**Kick-off: wafer lift actuator for degas chambers**

Builders of wafer-processing tools need a compact linear actuator that raises and lowers the wafer hoop in a degas chamber. They bolt it under the chamber themselves and add their own bellows, lift shaft, motor with brake, driver, harness and guard. Plan for 300 a year. It is a mid-priced product: cost matters, but less than fit and life.

**Duty**
- Working stroke 30 mm at 50 mm/s, stopping at any height.
- Payload 5.4 kg. Worst total force 660 N toward the chamber, with vacuum, bellows and hoop all counted one way. Most bellows pull under 400 N.
- Life: five million full cycles, at the worst force too.
- A home signal at the end away from the chamber, for a 24 V input.
- Clean-room air, outside the vacuum. Nothing may rust or shed.

**Interfaces** (x and y from the lift shaft's axis)
- Chamber: flat face, M6 threads at x = -94.5, y = ±32; x = -28, y = ±56; x = 29, y = ±56. The unit goes on and comes off assembled.
- Bellows: an 80 mm clear circle round the shaft, for the first 25 mm below the chamber.
- Shaft: 25 mm diameter, held by the customer's clamp cap with four M5 screws, 34.8 mm apart across the shaft and 36 mm along it.
- Motor: 60 mm frame, 36 mm pilot, four M4 on a 50 mm square, shaft 8 mm by 24 mm long. It gives 0.8 N m up to 600 rpm.

**Limits**
- 180 x 155 mm under the chamber, with the motor; 200 mm deep without it.
- 3.5 kg without the customer's parts.

**Our means**
We have a general machine shop with milling, turning, sheet-metal work, welding and printing. Outside suppliers cast, mould, extrude, grind and coat, and catalogue houses deliver motion parts.

# The design

**What the off-centre pull does**

The lift hangs under the chamber, but I draw it standing on the chamber face: z runs away from the chamber, and x from the drive axis toward the lift shaft. Vacuum pulls the shaft toward the base with up to 660 N. With the chamber vented, 5.4 kg pulls the other way, 53 N. The drive must hold both directions.

The shaft and its bellows fill their own axis, so the drive stands beside them. That offset makes a tilting moment wherever the guides sit. I set it at 47.5 mm. Half the 60 mm motor and half the 25 mm shaft then leave 47.5 - 30 - 12.5 = 5 mm between them, should the shaft stand out past its clamp. The moment is 660 x 0.0475 = 31.4 N m.

**Screw in line with the motor**

An air cylinder is simple but does not stop at any height. A ball screw does. With 5 mm lead, 50 mm/s is 600 rpm, and at 90% efficiency the torque is 660 x 0.005 / (2π x 0.9) = 0.58 N m, against the motor's 0.8. A 10 mm lead needs 1.17 N m. A plain screw of 5 mm lead at 40% efficiency needs 1.3 N m. Both fail.

Folding the motor back behind the frame with a belt would shorten the unit. The 60 mm motor would then reach 191 mm from the base's far edge, against 180 allowed, and lie over two chamber screws. So the motor sits in line.

The 12 x 5 screw hangs from bearings at the motor end, and its other end is free. The large force puts it in tension, so it cannot buckle. At 4.5 kN rating it lasts (4500/660)³ = 317 million turns. Five million cycles of 37 mm each way need 74 million.

**Two rails, one block each**

One size 15 rail with one short block would take the whole 31.4 N m, above its 28 N m static rating. Two such blocks in line are 89.4 mm long on a 97 mm rail, which leaves under 8 mm of stroke. Two rails 76 mm apart with one block each halve the moment to 15.7 N m.

Life decides the block's length. Short blocks have a 19 N m dynamic rating: (19/15.7)³ x 100 km is 177 km, or 2.4 million full cycles. At 400 N it is 800 km and 11 million. Most bellows pull under 400 N, but the full life is asked at 660 N too. So the blocks are of standard length, rated 40 N m: (40/15.7)³ x 100 km is 1,650 km, or 22 million cycles. At rest their 71 N m makes them 4.5 times safe. A single one on a single rail would last (40/31.4)³ x 100 km = 207 km, only 2.8 million cycles.

These blocks are 58.2 mm long, 13.5 mm more than short ones. With 37 mm of travel they run over 95.2 mm, so the rails are 97 mm long. The steel bodies fit behind the 41 mm carriage, and only the end caps stand out, 8.6 mm at each end. Three M4 screws hold each block, as the fourth would lie in the room kept over a chamber screw. The large force pulls the carriage off the blocks at the motor end, where two of the three sit: 15.7/0.026 = 604 N, some 300 N each.

**An open frame that closes the force**

A 19 mm base bolts to the chamber. The large force presses it onto the chamber's face, so it needs no more; at 22 mm it would weigh 0.12 kg more and bring the unit to about 3.55 kg, over the limit. A 12.7 mm back plate carries the rails, and a 19 mm top plate holds the screw's bearings. Two 12.7 mm posts close the front but leave it open for the bracket, the clamp cap and a key.

Without posts, the back plate would tip about its front edge with 660 x 0.0635 = 42 N m, held by one row of screws. Over half its thickness that is 42/0.00635 = 6.6 kN of pull. With posts, these take up to 660 x 69.9/85.9 = 537 N, 270 N each. The back plate then bends with 31 N m; at its 9.2 mm thickness behind the rails that is about 20 MPa.

The 96 mm clear height sets the travel: 96 - 41 for the carriage - 10 for the stops - 8 for the buffers = 37 mm. The buffers stand out that far to keep the blocks' end caps on the rails. Acetal stops end it at the base, polyurethane buffers at the top plate.

**Carriage and bracket**

The carriage has a boss between the blocks that holds the nut. The nut's flange lies on the base side, so the large force presses the carriage onto it and does not pull its screws. The nut has 0.2 mm of float a side until it is set to the screw.

The bracket bolts on with four M4 and two dowels. It has a half-round seat for the shaft and threads for the customer's cap. It is 78 mm high, so near home it rises through a 51 mm mouth in the top plate. A 3 mm rib in its side enters the slot sensor there and trips it about 4 mm before the buffers touch. No separate flag is needed.

**Bringing the motor in line**

Two sealed 8 x 22 x 7 angular contact bearings stand back to back, so they hold both directions. Vacuum pulls them onto the top plate's shoulder, not onto the cover's screws. Taking 660 N as the equivalent load, (3300/660)³ gives 125 million turns.

The cover fits the bearing bore and centres the coupling housing, which centres the motor flange. Each of these fits has 0.01 mm nominal play. I estimate the flange's motor pilot within 0.05 mm of the screw's axis in nearly all units, still to be measured. The slit coupling is rated 2 N m. The motor's 24 mm shaft fills its 8 mm hub and ends 1 mm past it.

**Cutting from plate and bar**

At 300 a year, casting or extrusion tools have few parts to pay for them, and the bores and rail seats would need machining anyway. The large pieces are milled from 6061-T6 plate; the housing and cover are turned. They are anodised with seats and threads masked. This asks for rounded pocket corners, and for related seats that can be reached in one set-up. Posts and bearing spacer are turned from 303 stainless, the stops from acetal rod. The sensor's spacer is laser-cut sheet.

**Wiring and grease**

Nothing electric moves. The sensor runs on 5 to 24 V. There are 16.7 mm between its body and the motor flange, so it needs a short plug with wires that turn out sideways. The nut has a grease nipple facing the base. On the bench a straight nozzle reaches it through the opening; under the chamber it takes a bent one, with the carriage at home. The blocks have side ports.

**Assembly before the base**

Rails, carriage, top plate, bearings and screw go together on the back plate first. The rails are screwed down before the blocks slide onto them, as a block is too long to sit between the two screws. The lock nut is set before the cover hides it. The nut's screws are tightened from below with the carriage run up to the bearings. Bracket and posts follow, then the whole goes onto the base's dowels. Coupling, sensor, housing and flange come last; four long M5 screws hold the last two. The six chamber screws go in from the frame side, some with an L-key.

**Check against the brief**

- Stroke 30 mm: met, about 33 mm between home signal and stops.
- Any height, 50 mm/s, 0.8 N m: met by calculation at 0.58 N m; seal and preload drag to be tested.
- 660 N and 5.4 kg: met, 4.5 times safe at the blocks.
- Five million cycles: met by calculation at 660 N, with 22 million at the blocks. The screw's bearings wear out first: at 14.8 turns a cycle, their 125 million turns are 8.4 million cycles.
- Size: met, 163 x 138 x 184.5 mm against 180 x 155 x 200 mm; the motor stays within the base's outline.
- Mass: to be weighed. The estimate is about 3.42 kg, which is close to the limit: only 0.08 kg is left. If the unit weighs more than 3.5 kg, the plates must be pocketed before release.
- Bellows circle: met, 88 mm through the base against 80; the carriage stays at least 29 mm from the chamber face, against 25. The blocks' end caps come nearer, but pass 8 mm outside the circle.
- Chamber, shaft, cap and motor interfaces: met. The six M6 holes, the 25 mm shaft seat, the cap's M5 threads at 34.8 x 36 mm, the 36 mm motor pilot and its M4 threads on a 50 mm square all lie as asked. The unit mounts assembled.
- Home signal: met with the short plug only, on an input that takes an NPN open-collector output.
- Rust and shedding: to be tested. Screw, nut, rails and blocks are bare bearing steel under grease, and the lock nut is only blackened. Any that rust must be replaced by stainless or hard-chromed ones before release; the frame has four M4 holes for the customer's guard.
- Cost: not costed.

The screw runs back under load. The customer's brake must hold 0.525 x 0.9 = 0.47 N m. If it slips, the carriage can crush a hand, so the data sheet asks for a brake rated at twice that, 0.94 N m, and for a guard that stays on until the chamber is vented.

design.py (build123d, millimetres) builds the pieces and their assembly, and ends with product, the parts list, where each made piece names the folder of its shop programs. Its other words: bodies: what moves as one, the first standing still; joins: how the copies of a body hold; joints: a tree, each at 0 in the pose drawn; holds_by: the pair that keeps a setting, or hand, or load; stops: copies that meet at the end of a range; couples: gears, screws, belts and cables; order: each copy with the way it comes from, and how far; show: about six seconds of the product at work; part_of: the larger machine; carries: the load of its use; yearly: how many are made in a year; spec: the ratings, loads, sizes and flows of such a product; tools: tool points with their payload; unit: two parts of one bought reducer or screw; tolerances: datums, sizes and fits that matter, by piece. Part 1 of 2:

FILE: design.py
"""Wafer lift of a degas chamber: a ball screw slide on two profile rails, as sold, without its motor.

z runs along the screw from the chamber face, x from the screw toward the posts.
Plates keep these x and y, and stand on their own z = 0.
"""
import math
from collections import namedtuple

from build123d import *


# ---------------------------------------------------------------- standard sizes
Thread = namedtuple("Thread", "d pitch core clear sink head key")  # sink: counterbore; head, key: ISO 4762
M2_5 = Thread(2.5, 0.45, 2.05, 2.9, 5, 4.5, 2)
M3 = Thread(3, 0.5, 2.5, 3.4, 6.5, 5.5, 2.5)
M4 = Thread(4, 0.7, 3.3, 4.5, 8, 7, 3)
M5 = Thread(5, 0.8, 4.2, 5.5, 10, 8.5, 4)
M6 = Thread(6, 1, 5, 6.6, 11, 10, 5)
DRILL_POINT = 140
CHIP_ROOM = 3  # pitches of core hole under a blind thread
MOUTH = 0.4  # chamfer of tapped and reamed holes
LEAD_IN = 0.5  # chamfer of bores and pilots
PILOT_PLAY = 0.04  # comes off the posts' spigots
CENTRING_PLAY = 0.01  # comes off the three pilots that bring the motor in line with the screw
CENTRING_ZONE = 0.02  # one pilot of a piece runs true to its other within this
BUTTON_D, BUTTON_H, BUTTON_RIM, BUTTON_TOP, BUTTON_KEY, BUTTON_SOCKET = 5.7, 1.65, 0.25, 2.6, 2, 1.1  # ISO 7380, M3
DOWEL_D, DOWEL_L, DOWEL_IN = 4, 12, 7  # ISO 2338, and how deep it is pressed
DOWEL_DRILL, DOWEL_PRESS, DOWEL_SLIP = 3.8, 3.98, 4.02
DOWEL_REAM_DEPTH, DOWEL_DRILL_DEPTH = 8, 9.5

# ---------------------------------------------------------------- the axis
CLEAR_H = 96  # between base and top plate
SHAFT_X = 47.5  # axis of the host's lift shaft
LEAD = 5
LIFT_AT = 27.5  # carriage's underside over the base, as drawn
THRUST, PAYLOAD_KG = 660, 5.4  # the worst case: a large bellows, with vacuum, spring and hoop all one way

# ---------------------------------------------------------------- rails and blocks, size 15 standard-length slim
RAIL_X, RAIL_Y = -19.5, 38  # seat, and centre to each side
RAIL_W, RAIL_H, RAIL_L, RAIL_PITCH = 15, 16.2, 97, 60
RAIL_GAP = 0.5  # over the base
RAIL_GRIP, RAIL_SINK, RAIL_END_CHAMFER = 10.3, 7.5, 1
RAIL_SECTION = [(0, 7.5), (2.8, 7.5), (4.2, 5.2), (5.6, 5.6), (6.8, 7.5), (12.9, 7.5), (14.1, 6), (15.6, 6), (RAIL_H, 5.4)]  # height, half width
RAIL_PLAY = 0.08
BLOCK_H, BLOCK_W, BLOCK_L, BLOCK_BODY_L, BLOCK_UNDER = 24, 34, 58.2, 39.2, 4.1
BLOCK_HOLES, BLOCK_THREAD, BLOCK_BEVEL, BLOCK_CHAMFER = 26, 6, 2.2, 0.4  # holes on a square
CAP_W, CAP_H, CAP_NOTCH, SHIELD_T = 32.8, 23.7, 2.4, 0.5
SEAL_W, SEAL_H, SEAL_T, SEAL_BITE = 19, 14.5, 1, 0.15
CAP_L = (BLOCK_L - BLOCK_BODY_L) / 2 - SHIELD_T
CAP_SCREW_H, CAP_SCREW_Y, CAP_SCREW_L, CAP_SCREW_THREAD, CAP_SCREW_HEAD = 17.3, 12.3, 13, 4, 4.7
PORT_H, PORT_FROM_END, PORT_EAR_D, PORT_TAB_W = 20.8, 4.1, 4.6, 3.4
CLIP_EAR = [(7.4, 0), (15.8, 0), (15.8, 5.5), (7.4, 3.6)]  # height, distance from the block's end
CLIP_WINDOW = (10.4, 1.5, 3.3, 1.6)  # centre and size
CAP_CHEEK = [(6.3, 3.8), (PORT_H, 7.1), (23.3, 7.1)]  # edge of the ears' bed: height, distance from the block's end
EAR_BEND_R = 0.45

# ---------------------------------------------------------------- base
BASE_X0, BASE_X1, BASE_W, BASE_T = -60.5, 102.5, 138, 19
BASE_R, BASE_CHAMFER = 16, 1.5
OPENING_D = 88
RELIEF_X1, RELIEF_W, RELIEF_DEPTH, RELIEF_R = 7, 117, 3, 3.5
MOUNT_HOLES = [(x, side * y) for x, y in ((-47, 32), (19.5, 56), (76.5, 56)) for side in (-1, 1)]
MOUNT_SINK = 9
FOOT_SINK = 6.5  # counterbores of the frame's screws
STOP_X, STOP_Y, STOP_D, STOP_H = 15.5, 44, 12.7, 10
STOP_SINK, STOP_THREAD, STOP_CHAMFER = 3.5, 8, 0.3

# ---------------------------------------------------------------- back plate, top plate and posts
FRAME_W = 122
BACK_X1, BACK_T, BACK_CHAMFER = -16, 12.7, 1
BACK_X0 = BACK_X1 - BACK_T
BACK_MID = BACK_X1 - BACK_T / 2
GROOVE_W, GROOVE_CHAMFER = 15.5, 0.3  # its inner flank is the rail's shoulder
GROOVE_Y0 = RAIL_Y - RAIL_W / 2
FOOT_SCREW_Y, FOOT_DOWEL_Y, FOOT_THREAD = (-54, 0, 54), (-22, 22), 15
HEAD_SCREW_Y, HEAD_SINK, HEAD_THREAD = (-52, -28, 28, 52), 5.5, 14
HEAD_DOWEL_Y, HEAD_SLOT_L, HEAD_SLOT_DEPTH = 40, 7, 5.5
BACK_GUARD_X, BACK_GUARD_Z, TOP_GUARD_X, GUARD_THREAD = -24, 32, 32, 12
TOP_X1, TOP_T, TOP_CHAMFER, HEEL_CHAMFER = 75.5, 19, 1.5, 0.6
BACK_UNDER = 0.2  # below the top plate's face, so that the housing stands on that alone
BACK_H = CLEAR_H + TOP_T - BACK_UNDER
THROAT_X, THROAT_W, THROAT_R = 21.5, 51, 6.5  # where the bracket rises through the top plate
CAP_POCKET_X1, CAP_POCKET_W, CAP_POCKET_DEPTH, CAP_POCKET_R = 6, 39, 3, 3.5  # depth and corners
CAP_POCKET_Y = 39
POST_X, POST_Y, POST_D = 63.5, 52, 12.7
POST_SEAT_D, POST_SEAT_DEPTH, POST_SPIGOT_L, POST_CHAMFER = 9, 3, 2.5, 0.3
POST_THREAD, POST_SINK = 13, 6.5

# ---------------------------------------------------------------- ball screw and its fixed bearing
SCREW_D, SCREW_L, COLLAR_D, COLLAR_L = 12, 89, 11.5, 2.5
TRACK_R, TRACK_DEPTH = 1.2, 1
BEARING_BORE, BEARING_D, BEARING_W = 8, 22, 7  # a pair of sealed 708 angular contact bearings, back to back
INNER_RING_D, OUTER_RING_BORE = 12.5, 18.2
BEARING_SEAL_BED, BEARING_SEAL_T, BEARING_LIP_W, BEARING_LIP_T = 1, 0.8, 0.8, 0.3
SHOULDER_D, SHOULDER_T = 19, 2
COVER_D, COVER_T, COVER_PCD, COVER_THREAD = 36, 4.5, 29, 9
COVER_LAND = 2  # of the rim centres the housing; above it the rim tapers, as it spreads there when the screws draw
COVER_SCREW_L = 12  # button heads, to stay under the coupling
COVER_GAP = 0.5  # under the rim, so that the spigot clamps the narrowest pair of rings too
COVER_SPIGOT_L = TOP_T - SHOULDER_T - 2 * BEARING_W + COVER_GAP
SPACER_D, SPACER_BORE, SPACER_L, SPACER_CHAMFER = 12, 8.1, 3.5, 0.2
LOCK_NUT_D, LOCK_NUT_AF, LOCK_NUT_L, LOCK_PITCH, LOCK_SCREW_Z = 16, 14, 6.5, 1, 4.2
SET_SCREW_L, SET_SCREW_KEY, SET_SCREW_SOCKET, TIP_D, TIP_OUT, TIP_IN = 4, 1.5, 1.2, 1.4, 0.7, 0.8
JOURNAL_L, JOURNAL_THREAD, DRIVE_D, DRIVE_L = 24.5, 7.5, 6, 10.5
DRIVE_KEY, DRIVE_KEY_DEPTH = 3, 4
NUT_D, NUT_L, NUT_FLANGE_D, NUT_FLANGE_AF, NUT_FLANGE_T = 24, 32, 40, 28, 8
NUT_PCD, NUT_ANGLES, NUT_THREAD = 32, (60, 120, 240, 300), 10
NUT_BORE, WIPER_D, WIPER_T, RETURN_D, RETURN_T, RETURN_Z = 12.4, 18, 2, 7, 3, 7
GREASE_PORT, GREASE_PORT_DEPTH, GREASE_WAY_D = (11, -7), 6.5, 1.5  # in the flange's free face, over the base's opening
NIPPLE_L, NIPPLE_AF, NIPPLE_H, NIPPLE_FUNNEL, NIPPLE_BORE = 5, 4, 1.6, 3, 1  # DIN 3405 A, M3
COUPLING_D, COUPLING_L, COUPLING_HUB, MOTOR_SHAFT_D = 25, 28, 8, 8
CLAMP_X, CLAMP_SEAT, COUPLING_SLIT, COUPLING_WEB = 8.25, 3, 0.8, 6.5

# ---------------------------------------------------------------- coupling housing and motor flange
HOUSING_D, HOUSING_H, HOUSING_BORE = 55, 37, 28
HOUSING_RECESS, HOUSING_SPIGOT_D, HOUSING_SPIGOT_L = 7, 31, 2.5
HOUSING_BOLTS = 31  # square pattern
HOUSING_SINK = 8
NOTCH_H = 15.5
ACCESS_D = 7  # on the sensor's side only
FLANGE_W, FLANGE_T, FLANGE_CHAMFER = 60, 13.5, 1
MOTOR_BOLTS = 50  # 60 mm motor frame: M4 on a 50 square
MOTOR_PILOT, MOTOR_PILOT_DEPTH = 36, 3  # 60 mm motor frame: pilot 36 H7

# ---------------------------------------------------------------- carriage and bracket
CARRIAGE_X0 = RAIL_X + BLOCK_H
CARRIAGE_X1, CARRIAGE_W, CARRIAGE_H, CARRIAGE_CHAMFER = 24, 114, 41, 1.5
BOSS_X, BOSS_PLAY, BOSS_CHAMFER = -15, 0.1, 1
BOSS_W = 2 * RAIL_Y - BLOCK_W - BOSS_PLAY
NUT_POCKET_X1, NUT_POCKET_W, NUT_POCKET_DEPTH, NUT_POCKET_R = 15, 43, 12.5, 6
NUT_FLOAT = 0.2  # a side: the nut is set to the screw, whatever the blocks' height
NUT_SEAT_D = NUT_D + 2 * NUT_FLOAT
CORNER_X, CORNER_Y, CORNER_H, CORNER_R = 12, 47, 13, 5.5  # room over two of the mounting screws
BLOCK_SINK = 4.4
BUFFER_Y, BUFFER_D, BUFFER_L, BUFFER_SEAT_D = 38, 10, 12, 9.6
BUFFER_OUT = 8  # ends the stroke while the blocks' seals are still on the rails
BRACKET_W, BRACKET_H, BRACKET_CHAMFER = 44.5, 78, 1.2
SHAFT_D = 25  # half-round seat for the host's lift shaft
BRACKET_HOLE_Y, BRACKET_PITCH, BRACKET_SINK, BRACKET_THREAD = 17.4, 30, 6.5, 10  # depths
BRACKET_DOWEL_Z = 26.5
SHAFT_CLAMP_Z, SHAFT_CLAMP_THREAD = (14.5, 50.5), 10  # for the host's clamp cap
FLAG_X, FLAG_T, FLAG_SLOT_W, FLAG_SLOT_L, FLAG_SLOT_DEPTH = 29, 3, 6.5, 15, 6

# ---------------------------------------------------------------- slot sensor, L-shaped, 5 mm slot
SENSOR_Y = 29  # the flag reaches 1 mm past the beam
SENSOR_W, SENSOR_T, SENSOR_HOLES, SENSOR_HOLE_D, SENSOR_THREAD = 26.2, 7, 19, 3.2, 8.5
SENSOR_EAR_H, SENSOR_BODY_W, SENSOR_H, SENSOR_RIB_W, SENSOR_RIB_H = 6.5, 12.6, 17.8, 13.6, 14
FORK_L, FORK_H, FORK_GAP, FORK_DEPTH = 14.5, 6.4, 5, 9
LENS_W, LENS_H, LENS_T, LENS_Z = 6.2, 1.8, 0.6, 15.8
SEAM_W, SEAM_Z, FIN_SLIT, MARK_D, MARK_Z, FOOT_NOTCH_W = 0.3, 1, 1.5, 2, 12.5, 2
TERMINAL_W, TERMINAL_T, TERMINAL_H, TERMINAL_PITCH = 1.6, 0.4, 2.6, 2.54
SHIM_T = 2.5

# ---------------------------------------------------------------- heights and patterns that follow
TOP_Z = BASE_T + CLEAR_H
HOUSING_Z = TOP_Z + TOP_T
FLANGE_Z = HOUSING_Z + HOUSING_H
BEARING_Z = TOP_Z + SHOULDER_T
COVER_Z = HOUSING_Z + COVER_GAP
LOCK_NUT_Z = BEARING_Z + 2 * BEARING_W + SPACER_L
COUPLING_Z = BEARING_Z + JOURNAL_L
CARRIAGE_Z = BASE_T + LIFT_AT
BLOCK_Z = CARRIAGE_Z + CARRIAGE_H / 2
NUT_Z = CARRIAGE_Z + NUT_POCKET_DEPTH
RAIL_Z = BASE_T + RAIL_GAP + RAIL_L / 2
SENSOR_Z = HOUSING_Z + SHIM_T
LIFT_RANGE = [STOP_H - LIFT_AT, CLEAR_H - CARRIAGE_H - BUFFER_OUT - LIFT_AT]

SIDES = (-1, 1)
POSTS = [(POST_X, side * POST_Y) for side in SIDES]
STOPS = [(STOP_X, side * STOP_Y) for side in SIDES]
BUFFERS = [(STOP_X, side * BUFFER_Y) for side in SIDES]
FOOT_SCREWS = [(BACK_MID, y) for y in FOOT_SCREW_Y]
FOOT_DOWELS = [(BACK_MID, y) for y in FOOT_DOWEL_Y]
HEAD_DOWEL = [(HEAD_DOWEL_Y, TOP_T / 2)]  # y, z on the top plate
RAIL_SCREWS = [(side * RAIL_Y, RAIL_Z - BASE_T + end * RAIL_PITCH / 2) for side in SIDES for end in SIDES]  # y, z
BLOCK_SCREWS = [(side * (RAIL_Y + hole * BLOCK_HOLES / 2), (CARRIAGE_H + end * BLOCK_HOLES) / 2)
                for side in SIDES for hole, end in ((-1, -1), (-1, 1), (1, 1))]  # y, z; a fourth would lie in the room over a mounting screw
BRACKET_SCREWS = [(side * BRACKET_HOLE_Y, (CARRIAGE_H + end * BRACKET_PITCH) / 2) for side in SIDES for end in SIDES]  # y, z
BRACKET_DOWELS = [(side * BRACKET_HOLE_Y, BRACKET_DOWEL_Z) for side in SIDES]  # y, z
SHAFT_CLAMP_HOLES = [(side * BRACKET_HOLE_Y, z) for side in SIDES for z in SHAFT_CLAMP_Z]  # y, z
FLAG_SLOTS = [FLAG_X + side * (FLAG_T + FLAG_SLOT_W) / 2 for side in SIDES]  # x
SENSOR_SCREWS = [(FLAG_X + side * SENSOR_HOLES / 2, SENSOR_Y) for side in SIDES]
HOUSING_SCREWS = [(i * HOUSING_BOLTS / 2, j * HOUSING_BOLTS / 2) for i in SIDES for j in SIDES]
MOTOR_HOLES = [(i * MOTOR_BOLTS / 2, j * MOTOR_BOLTS / 2) for i in SIDES for j in SIDES]
CLAMPS = [(CLAMP_X, COUPLING_HUB / 2), (-CLAMP_X, COUPLING_L - COUPLING_HUB / 2)]  # x, z on the coupling
ACCESS_HOLES = [(side * CLAMP_X, COUPLING_Z - HOUSING_Z + z) for side in SIDES for _, z in CLAMPS]  # x, z


def on_circle(pcd, angles):
    return [(pcd / 2 * math.cos(math.radians(a)), pcd / 2 * math.sin(math.radians(a))) for a in angles]


CAP_SCREWS = [(CAP_SCREW_H, side * CAP_SCREW_Y) for side in SIDES]
COVER_SCREWS = on_circle(COVER_PCD, range(0, 360, 90))
NUT_SCREWS = on_circle(NUT_PCD, NUT_ANGLES)

# ---------------------------------------------------------------- features shared by the pieces
UP, DOWN = Rot(0, 0, 0), Rot(180, 0, 0)  # the way that a face looks
FRONT, BACK = Rot(0, 90, 0), Rot(0, -90, 0)
SIDE = {1: Rot(-90, 0, 0), -1: Rot(90, 0, 0)}
STANDING = (Align.CENTER, Align.CENTER, Align.MIN)
HANGING = (Align.CENTER, Align.CENTER, Align.MAX)


def level(z, points, looks=UP):
    """Places at (x, y) on a level face."""
    return [Pos(x, y, z) * looks for x, y in points]


def upright(x, points, looks=FRONT, lift=0):
    """Places at (y, z) on a face across x."""
    return [Pos(x, y, z + lift) * looks for y, z in points]


def bore(d, depth, lead_in=0.0):
    """A flat-bottomed hole under each current location."""
    Cylinder(d / 2, depth, align=HANGING, mode=Mode.SUBTRACT)
    if lead_in:
        Cone(d / 2, d / 2 + lead_in, lead_in, align=HANGING, mode=Mode.SUBTRACT)


def drilled(d, depth):
    bore(d, depth)
    with Locations((0, 0, -depth)):
        Cone(0, d / 2, d / 2 / math.tan(math.radians(DRILL_POINT / 2)), align=HANGING, mode=Mode.SUBTRACT)


def tapped(thread, depth):
    drilled(thread.core, depth + CHIP_ROOM * thread.pitch)
    bore(thread.d, depth, MOUTH)


def counterbored(thread, sink, through):
    bore(thread.clear, through)
    bore(thread.sink, sink)


def dowel_hole(d):
    drilled(DOWEL_DRILL, DOWEL_DRILL_DEPTH)
    bore(d, DOWEL_REAM_DEPTH, MOUTH)


def span(u0, u1, v0, v1, radius=0, mode=Mode.ADD):
    """A rectangle between these limits in the current sketch."""
    with Locations(((u0 + u1) / 2, (v0 + v1) / 2)):
        if radius:
            RectangleRounded(abs(u1 - u0), abs(v1 - v0), radius, mode=mode)
        else:
            Rectangle(abs(u1 - u0), abs(v1 - v0), mode=mode)


def rims(builder, d, *heights):
    """The circular edges of that diameter at those heights."""
    circles = builder.edges().filter_by(GeomType.CIRCLE)
    return [e for e in circles if abs(2 * e.radius - d) < 1e-4 and any(abs(e.arc_center.Z - z) < 1e-4 for z in heights)]


# ---------------------------------------------------------------- made pieces
def make_base():
    with BuildPart() as base:
        with BuildSketch():
            span(BASE_X0, BASE_X1, -BASE_W / 2, BASE_W / 2, BASE_R)
        extrude(amount=BASE_T)
        chamfer(base.edges().filter_by(Plane.XY), BASE_CHAMFER)
        with Locations((SHAFT_X, 0, BASE_T)):  # the bellows passes here
            bore(OPENING_D, BASE_T)
        with BuildSketch(Plane.XY.offset(BASE_T)):  # relief under the rails and the screw's free end
            span(BACK_X1, RELIEF_X1, -RELIEF_W / 2, RELIEF_W / 2, RELIEF_R)
        extrude(amount=-RELIEF_DEPTH, mode=Mode.SUBTRACT)
        with Locations(level(BASE_T, MOUNT_HOLES)):  # chamber face: six M6
            counterbored(M6, MOUNT_SINK, BASE_T)
        with Locations(level(0, POSTS + FOOT_SCREWS, DOWN)):
            counterbored(M6, FOOT_SINK, BASE_T)
        with Locations(level(BASE_T, POSTS)):
            bore(POST_SEAT_D, POST_SEAT_DEPTH, POST_CHAMFER)
        with Locations(level(BASE_T, FOOT_DOWELS)):
            dowel_hole(DOWEL_PRESS)
        with Locations(level(BASE_T, STOPS)):
            tapped(M3, STOP_THREAD)
    return base.part


def make_back_plate():
    with BuildPart() as plate:
        with BuildSketch() as section:
            span(BACK_X0, BACK_X1, -FRAME_W / 2, FRAME_W / 2)
            chamfer(section.vertices(), BACK_CHAMFER)
            for side in SIDES:  # seats of the size 15 rails
                span(RAIL_X, BACK_X1, side * GROOVE_Y0, side * (GROOVE_Y0 + GROOVE_W), mode=Mode.SUBTRACT)
            chamfer([v for v in section.vertices().group_by(Axis.X)[-1] if abs(v.Y) < RAIL_Y + GROOVE_W], GROOVE_CHAMFER)
        extrude(amount=BACK_H)
        with BuildSketch(Plane.XY.offset(CLEAR_H)):  # rebate for the top plate
            span(RAIL_X, BACK_X1, -FRAME_W / 2, FRAME_W / 2)
        extrude(amount=TOP_T, mode=Mode.SUBTRACT)
        with BuildSketch(Plane.YZ.offset(RAIL_X)):  # the top plate's dowel sets it sideways; the ledge sets its height
            with Locations([(y, CLEAR_H + z) for y, z in HEAD_DOWEL]):
                SlotOverall(HEAD_SLOT_L, DOWEL_SLIP, rotation=90)
        extrude(amount=-HEAD_SLOT_DEPTH, mode=Mode.SUBTRACT)
        chamfer(plate.edges(Select.LAST).group_by(Axis.X)[-1], MOUTH)
        with Locations(upright(RAIL_X, RAIL_SCREWS)):
            bore(M4.d, BACK_T, MOUTH)
        with Locations(upright(BACK_X0, [(y, CLEAR_H + TOP_T / 2) for y in HEAD_SCREW_Y], BACK)):
            counterbored(M5, HEAD_SINK, BACK_T)
        with Locations(level(0, FOOT_SCREWS, DOWN)):
            tapped(M6, FOOT_THREAD)
        with Locations(level(0, FOOT_DOWELS, DOWN)):
            dowel_hole(DOWEL_SLIP)
        with Locations([Pos(BACK_GUARD_X, side * FRAME_W / 2, BACK_GUARD_Z) * SIDE[side] for side in SIDES]):
            tapped(M4, GUARD_THREAD)
    return plate.part


def make_top_plate():
    with BuildPart() as plate:
        with BuildSketch() as outline:
            span(RAIL_X, TOP_X1, -FRAME_W / 2, FRAME_W / 2)
            span(THROAT_X, TOP_X1 + THROAT_R, -THROAT_W / 2, THROAT_W / 2, THROAT_R, Mode.SUBTRACT)
            chamfer(outline.vertices().group_by(Axis.X)[-1], TOP_CHAMFER)
        extrude(amount=TOP_T)
        chamfer([e for e in plate.edges().filter_by(Plane.XY) if e.center().X > RAIL_X + 1], TOP_CHAMFER)
        with BuildSketch(Plane.XZ):  # the heel clears the rebate's corner
            Polygon((RAIL_X, 0), (RAIL_X + HEEL_CHAMFER, 0), (RAIL_X, HEEL_CHAMFER), align=None)
        extrude(amount=FRAME_W / 2, both=True, mode=Mode.SUBTRACT)
        with BuildSketch():  # room for the blocks' end caps
            for y in (-CAP_POCKET_Y, CAP_POCKET_Y):
                span(RAIL_X - CAP_POCKET_R, CAP_POCKET_X1, y - CAP_POCKET_W / 2, y + CAP_POCKET_W / 2, CAP_POCKET_R)
        extrude(amount=CAP_POCKET_DEPTH, mode=Mode.SUBTRACT)
        with Locations((0, 0, TOP_T)):  # seat of the 708 bearings, 22 H7
            bore(BEARING_D, TOP_T - SHOULDER_T, LEAD_IN)
            bore(SHOULDER_D, TOP_T)
        with Locations(level(TOP_T, COVER_SCREWS)):
            tapped(M3, COVER_THREAD)
        with Locations(level(TOP_T, HOUSING_SCREWS), level(0, HOUSING_SCREWS, DOWN)):
            bore(M5.d, TOP_T, MOUTH)
        with Locations(level(TOP_T, SENSOR_SCREWS)):
            tapped(M2_5, SENSOR_THREAD)
        with Locations(level(TOP_T, POSTS)):
            counterbored(M6, POST_SINK, TOP_T)
        with Locations(level(0, POSTS, DOWN)):
            bore(POST_SEAT_D, POST_SEAT_DEPTH, POST_CHAMFER)
        with Locations(upright(RAIL_X, [(y, TOP_T / 2) for y in HEAD_SCREW_Y], BACK)):
            tapped(M5, HEAD_THREAD)
        with Locations(upright(RAIL_X, HEAD_DOWEL, BACK)):
            dowel_hole(DOWEL_PRESS)
        with Locations([Pos(TOP_GUARD_X, side * FRAME_W / 2, TOP_T / 2) * SIDE[side] for side in SIDES]):
            tapped(M4, GUARD_THREAD)
    return plate.part


def make_post():
    ends = (-POST_SPIGOT_L, CLEAR_H + POST_SPIGOT_L)
    with BuildPart() as post:
        Cylinder(POST_D / 2, CLEAR_H, align=STANDING)
        with Locations((0, 0, CLEAR_H / 2)):
            Cylinder((POST_SEAT_D - PILOT_PLAY) / 2, CLEAR_H + 2 * POST_SPIGOT_L)
        chamfer(rims(post, POST_D, 0, CLEAR_H) + rims(post, POST_SEAT_D - PILOT_PLAY, *ends), POST_CHAMFER)
        with Locations(Pos(0, 0, ends[0]) * DOWN, Pos(0, 0, ends[1])):
            tapped(M6, POST_THREAD)
    return post.part


def make_housing():
    top = HOUSING_H + HOUSING_SPIGOT_L
    with BuildPart() as housing:
        Cylinder(HOUSING_D / 2, HOUSING_H, align=STANDING)
        Cylinder((HOUSING_SPIGOT_D - CENTRING_PLAY) / 2, top, align=STANDING)
        chamfer(rims(housing, HOUSING_SPIGOT_D - CENTRING_PLAY, top), LEAD_IN)
        with Locations(DOWN):  # centres on the bearing cover
            bore(COVER_D, HOUSING_RECESS, LEAD_IN)
            bore(HOUSING_BORE, top)
        with BuildSketch():  # the bracket rises into this notch
            span(THROAT_X, HOUSING_D / 2, -HOUSING_D / 2, HOUSING_D / 2)
        extrude(amount=NOTCH_H, mode=Mode.SUBTRACT)
        with Locations(level(HOUSING_H, HOUSING_SCREWS)):
            bore(M5.clear, HOUSING_H)
        with Locations([Pos(x, HOUSING_D / 2, z) * SIDE[1] for x, z in ACCESS_HOLES]):  # a key reaches the coupling's screws
            bore(ACCESS_D, HOUSING_D / 2)
    return housing.part


def make_motor_flange():
    with BuildPart() as flange:
        with BuildSketch() as outline:
            Rectangle(FLANGE_W, FLANGE_W)
            chamfer(outline.vertices(), FLANGE_CHAMFER)
        extrude(amount=FLANGE_T)
        chamfer(flange.edges().filter_by(Plane.XY), FLANGE_CHAMFER)
        with Locations(DOWN):  # centres on the housing
            bore(HOUSING_SPIGOT_D, FLANGE_T, LEAD_IN)
        with Locations((0, 0, FLANGE_T)):
            bore(MOTOR_PILOT, MOTOR_PILOT_DEPTH, LEAD_IN)
        with Locations(level(FLANGE_T, HOUSING_SCREWS)):
            counterbored(M5, HOUSING_SINK, FLANGE_T)
        with Locations(level(FLANGE_T, MOTOR_HOLES), level(0, MOTOR_HOLES, DOWN)):
            bore(M4.d, FLANGE_T, MOUTH)
    return flange.part


def make_bearing_cover():
    rim, spigot = COVER_D - CENTRING_PLAY, BEARING_D - CENTRING_PLAY
    with BuildPart() as cover:
        Cylinder(rim / 2, COVER_LAND, align=STANDING)
        with Locations((0, 0, COVER_LAND)):  # leads the housing in
            Cone(rim / 2, rim / 2 - MOUTH, COVER_T - COVER_LAND, align=STANDING)
        Cylinder(spigot / 2, COVER_SPIGOT_L, align=HANGING)
        chamfer(rims(cover, spigot, -COVER_SPIGOT_L), MOUTH)
        with Locations((0, 0, COVER_T)):
            bore(SHOULDER_D, COVER_T + COVER_SPIGOT_L)
        with Locations(level(COVER_T, COVER_SCREWS)):
            bore(M3.clear, COVER_T)
    return cover.part


def make_bearing_spacer():
    with BuildPart() as spacer:
        with BuildSketch():
            Circle(SPACER_D / 2)
            Circle(SPACER_BORE / 2, mode=Mode.SUBTRACT)
        extrude(amount=SPACER_L)
        chamfer(spacer.edges().filter_by(GeomType.CIRCLE), SPACER_CHAMFER)
    return spacer.part


def make_carriage():
    thick = CARRIAGE_X1 - CARRIAGE_X0
    with BuildPart() as carriage:
        with BuildSketch() as section:
            span(CARRIAGE_X0, CARRIAGE_X1, -CARRIAGE_W / 2, CARRIAGE_W / 2)
            span(BOSS_X, CARRIAGE_X0, -BOSS_W / 2, BOSS_W / 2)  # the boss locates between the blocks
            chamfer(section.vertices().group_by(Axis.X)[0], BOSS_CHAMFER)
        extrude(amount=CARRIAGE_H)
        chamfer(carriage.faces().sort_by(Axis.X)[-1].edges(), CARRIAGE_CHAMFER)
        with BuildSketch():  # pocket for the nut's flange
            span(BOSS_X - NUT_POCKET_R, NUT_POCKET_X1, -NUT_POCKET_W / 2, NUT_POCKET_W / 2, NUT_POCKET_R)
        extrude(amount=NUT_POCKET_DEPTH, mode=Mode.SUBTRACT)
        with BuildSketch():
            for side in SIDES:
                span(CORNER_X, CARRIAGE_X1 + CORNER_R, side * CORNER_Y, side * (CARRIAGE_W / 2 + CORNER_R), CORNER_R)
        extrude(amount=CORNER_H, mode=Mode.SUBTRACT)
        with Locations(Pos(0, 0, NUT_POCKET_DEPTH) * DOWN):  # clears the ball nut's 24 mm body
            bore(NUT_SEAT_D, CARRIAGE_H, LEAD_IN)
        with Locations(level(NUT_POCKET_DEPTH, NUT_SCREWS, DOWN)):
            tapped(M4, NUT_THREAD)
        with Locations(upright(CARRIAGE_X1, BLOCK_SCREWS)):
            counterbored(M4, BLOCK_SINK, thick)
        with Locations(upright(CARRIAGE_X1, BRACKET_SCREWS)):
            tapped(M4, BRACKET_THREAD)
        with Locations(upright(CARRIAGE_X1, BRACKET_DOWELS)):
            dowel_hole(DOWEL_PRESS)
        with Locations(level(CARRIAGE_H, BUFFERS)):
            bore(BUFFER_SEAT_D, BUFFER_L - BUFFER_OUT, LEAD_IN)
    return carriage.part


def make_bracket():
    thick = SHAFT_X - CARRIAGE_X1
    with BuildPart() as bracket:
        with BuildSketch():
            span(CARRIAGE_X1, SHAFT_X, -BRACKET_W / 2, BRACKET_W / 2)
        extrude(amount=BRACKET_H)
        chamfer(bracket.faces().sort_by(Axis.X)[-1].edges(), BRACKET_CHAMFER)
        with Locations((SHAFT_X, 0, BRACKET_H)):  # half-round seat of the lift shaft
            bore(SHAFT_D, BRACKET_H)
        with BuildSketch(Plane.XZ.offset(-BRACKET_W / 2)):  # the rib between these slots is the sensor's flag
            with Locations([(x, BRACKET_H) for x in FLAG_SLOTS]):
                SlotOverall(2 * FLAG_SLOT_L, FLAG_SLOT_W, rotation=90)
        extrude(amount=FLAG_SLOT_DEPTH, mode=Mode.SUBTRACT)
        with Locations(upright(SHAFT_X, BRACKET_SCREWS)):
            counterbored(M4, BRACKET_SINK, thick)
        with Locations(upright(CARRIAGE_X1, BRACKET_DOWELS, BACK)):
            bore(DOWEL_SLIP, thick, MOUTH)
        with Locations(upright(SHAFT_X, SHAFT_CLAMP_HOLES)):
            tapped(M5, SHAFT_CLAMP_THREAD)
    return bracket.part


def make_stop():
    with BuildPart() as stop:
        Cylinder(STOP_D / 2, STOP_H, align=STANDING)
        chamfer(rims(stop, STOP_D, STOP_H), STOP_CHAMFER)
        with Locations((0, 0, STOP_H)):
            counterbored(M3, STOP_SINK, STOP_H)
    return stop.part


def make_sensor_spacer():
    with BuildPart() as shim:
        with BuildSketch():
            Rectangle(SENSOR_W, SENSOR_T)
            with GridLocations(SENSOR_HOLES, 0, 2, 1):
                Circle(M2_5.clear / 2, mode=Mode.SUBTRACT)
        extrude(amount=SHIM_T)
    return shim.part


# ---------------------------------------------------------------- bought units
def rail_section():
    """x is the height over the rail's seat."""
    with BuildSketch() as section:
        Polygon(*[(h, -w) for h, w in RAIL_SECTION], *RAIL_SECTION[::-1], align=None)
    return section.sketch


def block_section(width, height):
    """What straddles the rail."""
    channel = offset(rail_section(), RAIL_PLAY, kind=Kind.INTERSECTION)
    with BuildSketch() as section:
        span(BLOCK_UNDER, height, -width / 2, width / 2)
        chamfer(section.vertices().group_by(Axis.X)[0], BLOCK_BEVEL)
        chamfer(section.vertices().group_by(Axis.X)[-1], BLOCK_CHAMFER)
        add(channel, mode=Mode.SUBTRACT)
    return section.sketch


def make_rail():
    section = rail_section()
    with BuildPart() as rail:
        extrude(section, RAIL_L / 2, both=True)
        with BuildSketch(Plane.YZ) as ends:
            Rectangle(RAIL_W + 2 * RAIL_END_CHAMFER, RAIL_L)
            chamfer(ends.vertices(), 2 * RAIL_END_CHAMFER)
        extrude(amount=RAIL_H, mode=Mode.INTERSECT)
        with Locations(upright(RAIL_H, [(0, end * RAIL_PITCH / 2) for end in SIDES])):
            bore(M4.clear, RAIL_H)
            bore(RAIL_SINK, RAIL_H - RAIL_GRIP)
    return rail.part


def make_runner_block():
    section = block_section(BLOCK_W, BLOCK_H)
    with BuildPart() as block:
        extrude(section, BLOCK_BODY_L / 2, both=True)
        with Locations(upright(BLOCK_H, [(side * BLOCK_HOLES / 2, end * BLOCK_HOLES / 2) for side in SIDES for end in SIDES])):
            bore(M4.d, BLOCK_THREAD)
        with Locations(level(BLOCK_BODY_L / 2, CAP_SCREWS), level(-BLOCK_BODY_L / 2, CAP_SCREWS, DOWN)):
            bore(M2_5.d, CAP_SCREW_THREAD)
    return block.part


def make_block_cap():
    """The ball return; it stands on the block's end."""
    section = block_section(CAP_W, CAP_H)
    with BuildPart() as cap:
        extrude(section, CAP_L)
        cheek = [(h, CAP_L + SHIELD_T - d) for h, d in CAP_CHEEK]
        for side in SIDES:  # the cheeks stand flush with the shield's ears
            with BuildSketch(Plane.XZ.offset(side * CAP_W / 2)):
                Polygon((cheek[0][0], 0), (cheek[-1][0], 0), *cheek[::-1], align=None)
            extrude(amount=side * SHIELD_T)
        with BuildSketch(Plane.XY.offset(CAP_L)):  # bed of the end seal
            span(BLOCK_UNDER, BLOCK_UNDER + SEAL_H, -SEAL_W / 2, SEAL_W / 2)
        extrude(amount=-SEAL_T, mode=Mode.SUBTRACT)
        with Locations([(CAP_SCREW_H, side * CAP_W / 2, CAP_L) for side in SIDES]):  # notches between the shield's ears
            bore(CAP_NOTCH, CAP_NOTCH)
        with Locations(level(CAP_L + SHIELD_T, CAP_SCREWS)):
            CounterSinkHole(M2_5.clear / 2, CAP_SCREW_HEAD / 2, counter_sink_angle=90)
    return cap.part


def make_block_seal():
    """Its lip presses on the rail."""
    lip = offset(rail_section(), -SEAL_BITE, kind=Kind.INTERSECTION)
    with BuildPart() as seal:
        with BuildSketch():
            span(BLOCK_UNDER, BLOCK_UNDER + SEAL_H, -SEAL_W / 2, SEAL_W / 2)
            add(lip, mode=Mode.SUBTRACT)
        extrude(amount=-SEAL_T)
    return seal.part


def make_block_shield():
    """Stainless end plate with its folded ears and lubrication ports; the block ends at z = 0."""
    section = block_section(CAP_W, CAP_H)
    with BuildPart() as shield:
        extrude(section, -SHIELD_T)
        for side in SIDES:
            ears = Plane(origin=(0, side * CAP_W / 2, 0), x_dir=(1, 0, 0), z_dir=(0, 1, 0))
            with BuildSketch(ears) as folded:
                Polygon(*CLIP_EAR, align=None)
                fillet([v for v in folded.vertices() if v.Y > 1], 1.4)
                with Locations(CLIP_WINDOW[:2]):
                    Rectangle(*CLIP_WINDOW[2:], mode=Mode.SUBTRACT)
                span(PORT_H - PORT_TAB_W / 2, PORT_H + PORT_TAB_W / 2, 0, PORT_FROM_END)
                with Locations((PORT_H, PORT_FROM_END)):
                    Circle(PORT_EAR_D / 2)
                    RegularPolygon(0.75, 6, major_radius=False, mode=Mode.SUBTRACT)
            extrude(amount=side * SHIELD_T)
            with Locations(Pos(PORT_H, side * (CAP_W / 2 + SHIELD_T), -PORT_FROM_END) * SIDE[side]):  # the port's sunk M3 plug
                bore(M3.d, SHIELD_T / 2)
        folds = shield.edges().group_by(Axis.Z)[-1].filter_by(Axis.X).group_by(Axis.Y)
        fillet(folds[0] + folds[-1], EAR_BEND_R)
        with Locations(level(0, CAP_SCREWS)):
            CounterSinkHole(M2_5.clear / 2, CAP_SCREW_HEAD / 2, counter_sink_angle=90)
    return shield.part


def make_cap_fixing():
    """The countersunk screw that holds shield and cap to the block."""
    with BuildPart() as screw:
        Cylinder(M2_5.d / 2, CAP_SCREW_L, align=HANGING)
        Cone(M2_5.d / 2, CAP_SCREW_HEAD / 2, (CAP_SCREW_HEAD - M2_5.d) / 2, align=HANGING)
        with BuildSketch():
            RegularPolygon(0.75, 6, major_radius=False)
        extrude(amount=-1, mode=Mode.SUBTRACT)
    return screw.part


def make_ball_screw():
    """The shoulder for the bearings lies on z = 0; right-hand track."""
    end = -COLLAR_L - SCREW_L
    radius = SCREW_D / 2 - TRACK_DEPTH + TRACK_R
    with BuildPart() as turn:
        with BuildLine() as path:
            Helix(LEAD, LEAD, radius)
        with BuildSketch(Plane.XZ):
            with Locations((radius, 0)):
                Circle(TRACK_R)
        sweep(path=path.line, is_frenet=True)
    with BuildPart() as screw:
        with Locations(Pos(0, 0, end) * Rot(0, 0, 45)):
            Cylinder(SCREW_D / 2, SCREW_L, align=STANDING)
        chamfer(rims(screw, SCREW_D, end), LEAD_IN)
        for k in range(-1, math.ceil(SCREW_L / LEAD) + 1):
            with Locations((0, 0, end + (k + 0.3) * LEAD)):
                add(turn.part, mode=Mode.SUBTRACT)
        Cylinder(COLLAR_D / 2, COLLAR_L, align=HANGING)
        Cylinder(BEARING_BORE / 2, JOURNAL_L, align=STANDING)
        Cylinder(DRIVE_D / 2, JOURNAL_L + DRIVE_L, align=STANDING)
        chamfer(rims(screw, BEARING_BORE, JOURNAL_L) + rims(screw, DRIVE_D, JOURNAL_L + DRIVE_L), LEAD_IN)
        with BuildSketch(Plane.XY.offset(JOURNAL_L - JOURNAL_THREAD)):  # run-out of the lock nut's thread
            Circle(BEARING_BORE)
            Circle(BEARING_BORE / 2 - 0.7 * LOCK_PITCH, mode=Mode.SUBTRACT)
        extrude(amount=-1.5 * LOCK_PITCH, mode=Mode.SUBTRACT)
        with BuildSketch(Plane.XY.offset(JOURNAL_L + DRIVE_L)):  # a key holds the screw while the lock nut is tightened
            RegularPolygon(DRIVE_KEY / 2, 6, major_radius=False)
        extrude(amount=-DRIVE_KEY_DEPTH, mode=Mode.SUBTRACT)
    return screw.part


NUT_ENDS = [Pos(0, 0, NUT_L - NUT_FLANGE_T), Pos(0, 0, -NUT_FLANGE_T) * DOWN]
NUT_RETURNS = [Rot(0, 0, 120 * k) * Pos(NUT_D / 2, 0, RETURN_Z + k * LEAD) * FRONT for k in range(3)]


def make_nut_wiper():
    with BuildPart() as wiper:
        Cylinder(WIPER_D / 2, WIPER_T, align=HANGING)
        bore(NUT_BORE - 0.2, WIPER_T)
    return wiper.part


def make_ball_return():
    """Leads the balls of one turn back over the land."""
    with BuildPart() as plug:
        with Locations((0, 0, -1)):
            Cylinder(RETURN_D / 2, RETURN_T, align=HANGING)
    return plug.part


def make_ball_nut():
    """The flange seats on z = 0 and lies below it."""
    top = NUT_L - NUT_FLANGE_T
    with BuildPart() as nut:
        with BuildSketch():
            Circle(NUT_FLANGE_D / 2)
            Rectangle(NUT_FLANGE_AF, NUT_FLANGE_D, mode=Mode.INTERSECT)
            with Locations(NUT_SCREWS):
                Circle(M4.clear / 2, mode=Mode.SUBTRACT)
        extrude(amount=-NUT_FLANGE_T)
        Cylinder(NUT_D / 2, top, align=STANDING)
        chamfer(rims(nut, NUT_D, top), LEAD_IN)
        with Locations(NUT_ENDS):
            bore(NUT_BORE, NUT_L)
            bore(WIPER_D, WIPER_T)
        with Locations(NUT_RETURNS):
            bore(RETURN_D, RETURN_T + 1)
        with Locations(level(-NUT_FLANGE_T, [GREASE_PORT], DOWN)):
            bore(M3.d, GREASE_PORT_DEPTH)
        way = Plane((*GREASE_PORT, GREASE_PORT_DEPTH - GREASE_WAY_D / 2 - NUT_FLANGE_T), z_dir=(*GREASE_PORT, 0))
        with Locations(way):  # from the port to the balls, inside the wiper
            bore(GREASE_WAY_D, math.hypot(*GREASE_PORT))
    return nut.part


def make_grease_nipple():
    """Funnel type, for a pointed nozzle; its head seats on z = 0."""  # without its ball and spring
    with BuildPart() as nipple:
        with BuildSketch():
            RegularPolygon(NIPPLE_AF / 2, 6, major_radius=False)
        extrude(amount=NIPPLE_H)
        Cylinder(M3.d / 2, NIPPLE_L, align=HANGING)
        chamfer(rims(nipple, M3.d, -NIPPLE_L), 0.6 * M3.pitch)
        with Locations((0, 0, NIPPLE_H)):
            bore(NIPPLE_BORE, NIPPLE_H + NIPPLE_L, (NIPPLE_FUNNEL - NIPPLE_BORE) / 2)
    return nipple.part


def make_buffer():
    with BuildPart() as buffer:
        Cylinder(BUFFER_D / 2, BUFFER_L, align=STANDING)
        chamfer(buffer.edges().filter_by(GeomType.CIRCLE), LEAD_IN)
    return buffer.part


def make_bearing_inner():
    with BuildPart() as ring:
        with BuildSketch():
            Circle(INNER_RING_D / 2)
            Circle(BEARING_BORE / 2, mode=Mode.SUBTRACT)
        extrude(amount=BEARING_W)
        chamfer(rims(ring, BEARING_BORE, 0, BEARING_W), 0.3)
    return ring.part


def make_bearing_outer():
    """The outer ring."""  # balls and cage are drawn as one with it
    with BuildPart() as ring:
        Cylinder(BEARING_D / 2, BEARING_W, align=STANDING)
        chamfer(rims(ring, BEARING_D, 0, BEARING_W), 0.3)
        with Locations(Pos(0, 0, BEARING_W), DOWN):
            bore(INNER_RING_D + 0.2, BEARING_W)
            bore(OUTER_RING_BORE, BEARING_SEAL_BED)
    return ring.part


def make_bearing_seal():
    """Sits in the outer ring; its lip runs on the inner ring."""
    with BuildPart() as seal:
        with BuildSketch():
            Circle(OUTER_RING_BORE / 2)
            Circle(INNER_RING_D / 2, mode=Mode.SUBTRACT)
        extrude(amount=BEARING_SEAL_T)
        with Locations(DOWN):
            bore(INNER_RING_D + 2 * BEARING_LIP_W, BEARING_SEAL_T - BEARING_LIP_T)
    return seal.part


def make_lock_nut():
    with BuildPart() as nut:
        Cylinder(LOCK_NUT_D / 2, LOCK_NUT_L, align=STANDING)
        chamfer(rims(nut, LOCK_NUT_D, 0, LOCK_NUT_L), LEAD_IN)
        Box(LOCK_NUT_AF, LOCK_NUT_AF, LOCK_NUT_L, align=STANDING, rotation=(0, 0, 45), mode=Mode.INTERSECT)
        with Locations((0, 0, LOCK_NUT_L)):
            bore(BEARING_BORE, LOCK_NUT_L)
        with Locations(upright(LOCK_NUT_D / 2, [(0, LOCK_SCREW_Z)])):
            bore(M3.d, LOCK_NUT_D / 2)
    return nut.part


def make_coupling():
    """Slit beam coupling with a clamping hub at each end."""
    beam = COUPLING_L - 2 * COUPLING_HUB
    with BuildPart() as coupling:
        Cylinder(COUPLING_D / 2, COUPLING_L, align=STANDING)
        chamfer(rims(coupling, COUPLING_D, 0, COUPLING_L), LEAD_IN)
        with Locations(DOWN):
            bore(DRIVE_D, COUPLING_L, MOUTH)
        with Locations((0, 0, COUPLING_L)):
            bore(MOTOR_SHAFT_D, COUPLING_L - COUPLING_HUB, MOUTH)
        for k, angle in enumerate((0, 90, 270, 180)):  # the slits that let it flex
            with Locations(Rot(0, 0, angle) * Pos(COUPLING_WEB, 0, COUPLING_HUB + COUPLING_SLIT / 2 + k * (beam - COUPLING_SLIT) / 3)):
                Box(COUPLING_D, COUPLING_D, COUPLING_SLIT, mode=Mode.SUBTRACT)
        for x, z in CLAMPS:
            with Locations((math.copysign(COUPLING_D / 4, x), 0, z)):
                Box(COUPLING_D / 2, 1, COUPLING_HUB, mode=Mode.SUBTRACT)
            with Locations(Pos(x, COUPLING_D / 2, z) * SIDE[1]):
                bore(M3.head + 0.3, COUPLING_D / 2 - CLAMP_SEAT)
                bore(M3.clear, COUPLING_D / 2)
                bore(M3.d, COUPLING_D)
    return coupling.part


def make_sensor():
    """Stands between its two screws; the fork points to -y."""
    back = SENSOR_T / 2
    with BuildPart() as sensor:
        with BuildSketch(Plane.XZ) as front:
            span(-SENSOR_W / 2, SENSOR_W / 2, 0, SENSOR_EAR_H)
            fillet(front.vertices().group_by(Axis.Y)[-1], 0.6)
            span(-SENSOR_RIB_W / 2, SENSOR_RIB_W / 2, 0, SENSOR_RIB_H)
            span(-SENSOR_BODY_W / 2, SENSOR_BODY_W / 2, 0, SENSOR_H)
            for side in SIDES:  # the ribs end as free fins
                span(side * (SENSOR_BODY_W / 2 - SEAM_W), side * SENSOR_BODY_W / 2, SENSOR_RIB_H - FIN_SLIT, SENSOR_RIB_H + SEAM_W, mode=Mode.SUBTRACT)
            with Locations([(side * SENSOR_HOLES / 2, SENSOR_EAR_H / 2) for side in SIDES]):  # second pair of mounting holes
                SlotOverall(3.6, 2.8, rotation=90, mode=Mode.SUBTRACT)
        extrude(amount=back, both=True)
        with BuildSketch():
            span(-SENSOR_BODY_W / 2, SENSOR_BODY_W / 2, back - FORK_L, 0)
        extrude(amount=FORK_H)
        with BuildSketch():
            span(-FORK_GAP / 2, FORK_GAP / 2, back - FORK_L, back - FORK_L + FORK_DEPTH)
        extrude(amount=FORK_H, mode=Mode.SUBTRACT)
        with Locations(level(SENSOR_EAR_H, [(side * SENSOR_HOLES / 2, 0) for side in SIDES])):
            bore(SENSOR_HOLE_D, SENSOR_EAR_H)
        with Locations((0, back - LENS_T / 2, LENS_Z)):
            Box(LENS_W, LENS_T, LENS_H, mode=Mode.SUBTRACT)
        with BuildSketch(Plane.XZ.offset(-back)):  # seam round the cover, the notch under it, and its round mark
            half = SENSOR_BODY_W / 2
            span(-half, half, SEAM_Z, SENSOR_RIB_H)
            span(SEAM_W - half, half - SEAM_W, SEAM_Z + SEAM_W, SENSOR_RIB_H - SEAM_W, mode=Mode.SUBTRACT)
            span(-FOOT_NOTCH_W / 2, FOOT_NOTCH_W / 2, SEAM_Z - SEAM_W, SEAM_Z + 2 * SEAM_W)
            with Locations((0, MARK_Z)):
                Circle(MARK_D / 2)
        extrude(amount=SEAM_W, mode=Mode.SUBTRACT)
    return sensor.part


def make_sensor_lens():
    with BuildPart() as lens:
        Box(LENS_W, LENS_T, LENS_H)
    return lens.part


def make_sensor_terminal():
    with BuildPart() as terminal:
        with BuildSketch(Plane.XZ) as blade:
            span(-TERMINAL_W / 2, TERMINAL_W / 2, 0, TERMINAL_H)
            chamfer(blade.vertices().group_by(Axis.Y)[-1], 0.3)
            with Locations((0, TERMINAL_H / 2)):
                SlotOverall(1.4, 0.7, rotation=90, mode=Mode.SUBTRACT)
        extrude(amount=TERMINAL_T / 2, both=True)
    return terminal.part


def make_cap_screw(thread, length):
    """ISO 4762."""
    with BuildPart() as screw:
        Cylinder(thread.head / 2, thread.d, align=STANDING)
        Cylinder(thread.d / 2, length, align=HANGING)
        chamfer(rims(screw, thread.head, thread.d) + rims(screw, thread.d, -length), thread.d / 10)
        with BuildSketch(Plane.XY.offset(thread.d)):
            RegularPolygon(thread.key / 2, 6, major_radius=False)
        extrude(amount=-0.55 * thread.d, mode=Mode.SUBTRACT)
    return screw.part

def make_cover_screw():
    """ISO 7380, M3."""
    with BuildPart() as screw:
        with BuildSketch(Plane.XZ):
            with BuildLine():
                Polyline((BUTTON_TOP / 2, BUTTON_H), (0, BUTTON_H), (0, 0), (BUTTON_D / 2, 0), (BUTTON_D / 2, BUTTON_RIM))
                RadiusArc((BUTTON_TOP / 2, BUTTON_H), (BUTTON_D / 2, BUTTON_RIM), M3.d)
            make_face()
        revolve(axis=Axis.Z)
        Cylinder(M3.d / 2, COVER_SCREW_L, align=HANGING)
        chamfer(rims(screw, M3.d, -COVER_SCREW_L), M3.d / 10)
        with BuildSketch(Plane.XY.offset(BUTTON_H)):
            RegularPolygon(BUTTON_KEY / 2, 6, major_radius=False)
        extrude(amount=-BUTTON_SOCKET, mode=Mode.SUBTRACT)
    return screw.part


def make_set_screw():
    """M3; its tip ends on z = 0."""
    with BuildPart() as screw:
        with Locations((0, 0, TIP_OUT)):
            Cylinder(M3.d / 2, SET_SCREW_L - TIP_OUT, align=STANDING)
        chamfer(rims(screw, M3.d, TIP_OUT, SET_SCREW_L), 0.6 * M3.pitch)
        with Locations(Pos(0, 0, TIP_OUT) * DOWN):
            bore(TIP_D, TIP_IN)
        with BuildSketch(Plane.XY.offset(SET_SCREW_L)):
            RegularPolygon(SET_SCREW_KEY / 2, 6, major_radius=False)
        extrude(amount=-SET_SCREW_SOCKET, mode=Mode.SUBTRACT)
    return screw.part


def make_set_screw_tip():
    """Brass, so that it locks the nut without bruising the thread."""
    with BuildPart() as tip:
        Cylinder(TIP_D / 2, TIP_OUT + TIP_IN, align=STANDING)
        chamfer(rims(tip, TIP_D, 0), 0.1)
    return tip.part


def make_dowel():
    with BuildPart() as dowel:
        Cylinder(DOWEL_D / 2, DOWEL_L, align=STANDING)
        chamfer(dowel.edges().filter_by(GeomType.CIRCLE), 0.4)
    return dowel.part


# Each kind of cap screw: thread and length.
SCREWS = {
    "Foot screw": (M6, 25), "Post screw": (M6, 20), "Head screw": (M5, 16), "Housing screw": (M5, 55),
    "Rail screw": (M4, 18), "Block screw": (M4, 20), "Bracket screw": (M4, 25), "Nut screw": (M4, 16),
    "Clamp screw": (M3, 10), "Stop screw": (M3, 12), "Sensor screw": (M2_5, 16),
}

if __name__ == "__main__":
    screw = {name: make_cap_screw(*size) for name, size in SCREWS.items()}
    post, stop, dowel, buffer = make_post(), make_stop(), make_dowel(), make_buffer()
    rail, block, cap = make_rail(), make_runner_block(), make_block_cap()
    seal, shield, fixing = make_block_seal(), make_block_shield(), make_cap_fixing()
    wiper, ball_return = make_nut_wiper(), make_ball_return()
    inner, outer, bearing_seal = make_bearing_inner(), make_bearing_outer(), make_bearing_seal()
    terminal, cover_screw = make_sensor_terminal(), make_cover_screw()
    blocks = [Pos(RAIL_X, side * RAIL_Y, BLOCK_Z) for side in SIDES]
    block_ends = [place * end for place in blocks for end in (UP, DOWN)]
    bearings = [Pos(0, 0, BEARING_Z + k * BEARING_W) for k in range(2)]
    seal_beds = [Pos(0, 0, BEARING_SEAL_BED) * DOWN, Pos(0, 0, BEARING_W - BEARING_SEAL_BED)]
    lock_nut = Pos(0, 0, LOCK_NUT_Z) * Rot(0, 0, 45)
    set_screw = lock_nut * Pos(BEARING_BORE / 2, 0, LOCK_SCREW_Z) * FRONT
    sensor = Pos(FLAG_X, SENSOR_Y, SENSOR_Z)
    post_screws = level(FOOT_SINK, POSTS, DOWN) + level(HOUSING_Z - POST_SINK, POSTS)
    dowels = level(BASE_T - DOWEL_IN, FOOT_DOWELS) + upright(CARRIAGE_X1 - DOWEL_IN, BRACKET_DOWELS, lift=CARRIAGE_Z)
    dowels += upright(RAIL_X + DOWEL_IN, HEAD_DOWEL, BACK, TOP_Z)

    assembly = Compound(children=[
        Pos(0, 0, 0) * make_base(),  # Base-1
        Pos(0, 0, BASE_T) * make_back_plate(),  # Back plate-1
        Pos(0, 0, TOP_Z) * make_top_plate(),  # Top plate-1
        *[place * post for place in level(BASE_T, POSTS)],  # Post
        *[place * stop for place in level(BASE_T, STOPS)],  # Stop
        Pos(0, 0, HOUSING_Z) * make_housing(),  # Coupling housing-1
        Pos(0, 0, FLANGE_Z) * make_motor_flange(),  # Motor flange-1
        Pos(0, 0, COVER_Z) * make_bearing_cover(),  # Bearing cover-1
        Pos(0, 0, LOCK_NUT_Z - SPACER_L) * make_bearing_spacer(),  # Bearing spacer-1
        Pos(0, 0, CARRIAGE_Z) * make_carriage(),  # Carriage-1
        Pos(0, 0, CARRIAGE_Z) * make_bracket(),  # Bracket-1
        Pos(FLAG_X, SENSOR_Y, HOUSING_Z) * make_sensor_spacer(),  # Sensor spacer-1
        *[Pos(RAIL_X, side * RAIL_Y, RAIL_Z) * rail for side in SIDES],  # Rail
        *[place * block for place in blocks],  # Runner block
        *[place * Pos(0, 0, BLOCK_BODY_L / 2) * cap for place in block_ends],  # Block cap
        *[place * Pos(0, 0, BLOCK_L / 2 - SHIELD_T) * seal for place in block_ends],  # Block seal
        *[place * Pos(0, 0, BLOCK_L / 2) * shield for place in block_ends],  # Block shield
        *[place * hole * fixing for place in block_ends for hole in level(BLOCK_L / 2, CAP_SCREWS)],  # Cap fixing
        Pos(0, 0, BEARING_Z) * make_ball_screw(),  # Ball screw-1
        Pos(0, 0, NUT_Z) * make_ball_nut(),  # Ball nut-1
        *[Pos(0, 0, NUT_Z) * place * wiper for place in NUT_ENDS],  # Nut wiper
        *[Pos(0, 0, NUT_Z) * place * ball_return for place in NUT_RETURNS],  # Ball return
        Pos(*GREASE_PORT, NUT_Z - NUT_FLANGE_T) * DOWN * make_grease_nipple(),  # Grease nipple-1
        *[place * buffer for place in level(CARRIAGE_Z + CARRIAGE_H + BUFFER_OUT - BUFFER_L, BUFFERS)],  # Buffer
        *[place * inner for place in bearings],  # Bearing inner ring
        *[place * outer for place in bearings],  # Bearing outer ring
        *[place * bed * bearing_seal for place in bearings for bed in seal_beds],  # Bearing seal
        lock_nut * make_lock_nut(),  # Lock nut-1
        set_screw * make_set_screw(),  # Set screw-1
        set_screw * make_set_screw_tip(),  # Set screw tip-1
        Pos(0, 0, COUPLING_Z) * make_coupling(),  # Coupling-1
        sensor * make_sensor(),  # Slot sensor-1
        sensor * Pos(0, (SENSOR_T - LENS_T) / 2, LENS_Z) * make_sensor_lens(),  # Sensor lens-1
        *[sensor * Pos((k - 1.5) * TERMINAL_PITCH, 0, SENSOR_H) * terminal for k in range(4)],  # Sensor terminal
        *[place * dowel for place in dowels],  # Dowel
        *[place * screw["Foot screw"] for place in level(FOOT_SINK, FOOT_SCREWS, DOWN)],  # Foot screw
        *[place * screw["Post screw"] for place in post_screws],  # Post screw
        *[Pos(BACK_X0 + HEAD_SINK, y, TOP_Z + TOP_T / 2) * BACK * screw["Head screw"] for y in HEAD_SCREW_Y],  # Head screw
        *[place * screw["Housing screw"] for place in level(FLANGE_Z + FLANGE_T - HOUSING_SINK, HOUSING_SCREWS)],  # Housing screw
        *[place * screw["Rail screw"] for place in upright(RAIL_X + RAIL_GRIP, RAIL_SCREWS, lift=BASE_T)],  # Rail screw
        *[place * screw["Block screw"] for place in upright(CARRIAGE_X1 - BLOCK_SINK, BLOCK_SCREWS, lift=CARRIAGE_Z)],  # Block screw
        *[place * screw["Bracket screw"] for place in upright(SHAFT_X - BRACKET_SINK, BRACKET_SCREWS, lift=CARRIAGE_Z)],  # Bracket screw
        *[place * screw["Nut screw"] for place in level(NUT_Z - NUT_FLANGE_T, NUT_SCREWS, DOWN)],  # Nut screw
        *[place * cover_screw for place in level(COVER_Z + COVER_T, COVER_SCREWS)],  # Cover screw
        *[Pos(x, CLAMP_SEAT, COUPLING_Z + z) * SIDE[1] * screw["Clamp screw"] for x, z in CLAMPS],  # Clamp screw
        *[place * screw["Stop screw"] for place in level(BASE_T + STOP_H - STOP_SINK, STOPS)],  # Stop screw
        *[place * screw["Sensor screw"] for place in level(SENSOR_Z + SENSOR_EAR_H, SENSOR_SCREWS)],  # Sensor screw
    ])


def copies(name, last, first=1):
    return [f"{name}-{k}" for k in range(first, last + 1)]


def block_parts(k):
    """The parts of runner block k."""
    ends = [copy for name in ("Block cap", "Block seal", "Block shield") for copy in copies(name, 2 * k, 2 * k - 1)]
    return [f"Runner block-{k}", *ends, *copies("Cap fixing", 4 * k, 4 * k - 3)]


def bearing_parts(k):
    """The parts of bearing k."""
    return [f"Bearing outer ring-{k}", f"Bearing inner ring-{k}", *copies("Bearing seal", 2 * k, 2 * k - 1)]


def put(names, way, travel):
    return {"put": names, "from": way, "travel": travel}


def anodised(folder):
    return {"folder": folder, "material": "aluminium 6061-T6", "finish": "anodised aluminium"}


def female(thread, start, end):
    return {"male": False, "d": thread.d, "pitch": thread.pitch, "from": start, "to": end}


def pilot(d, z, band, **place):
    return {"at": [d / 2, 0, z], "size": band, **place}


ABOVE, BELOW, AHEAD, BEHIND = [0, 0, 1], [0, 0, -1], [1, 0, 0], [-1, 0, 0]
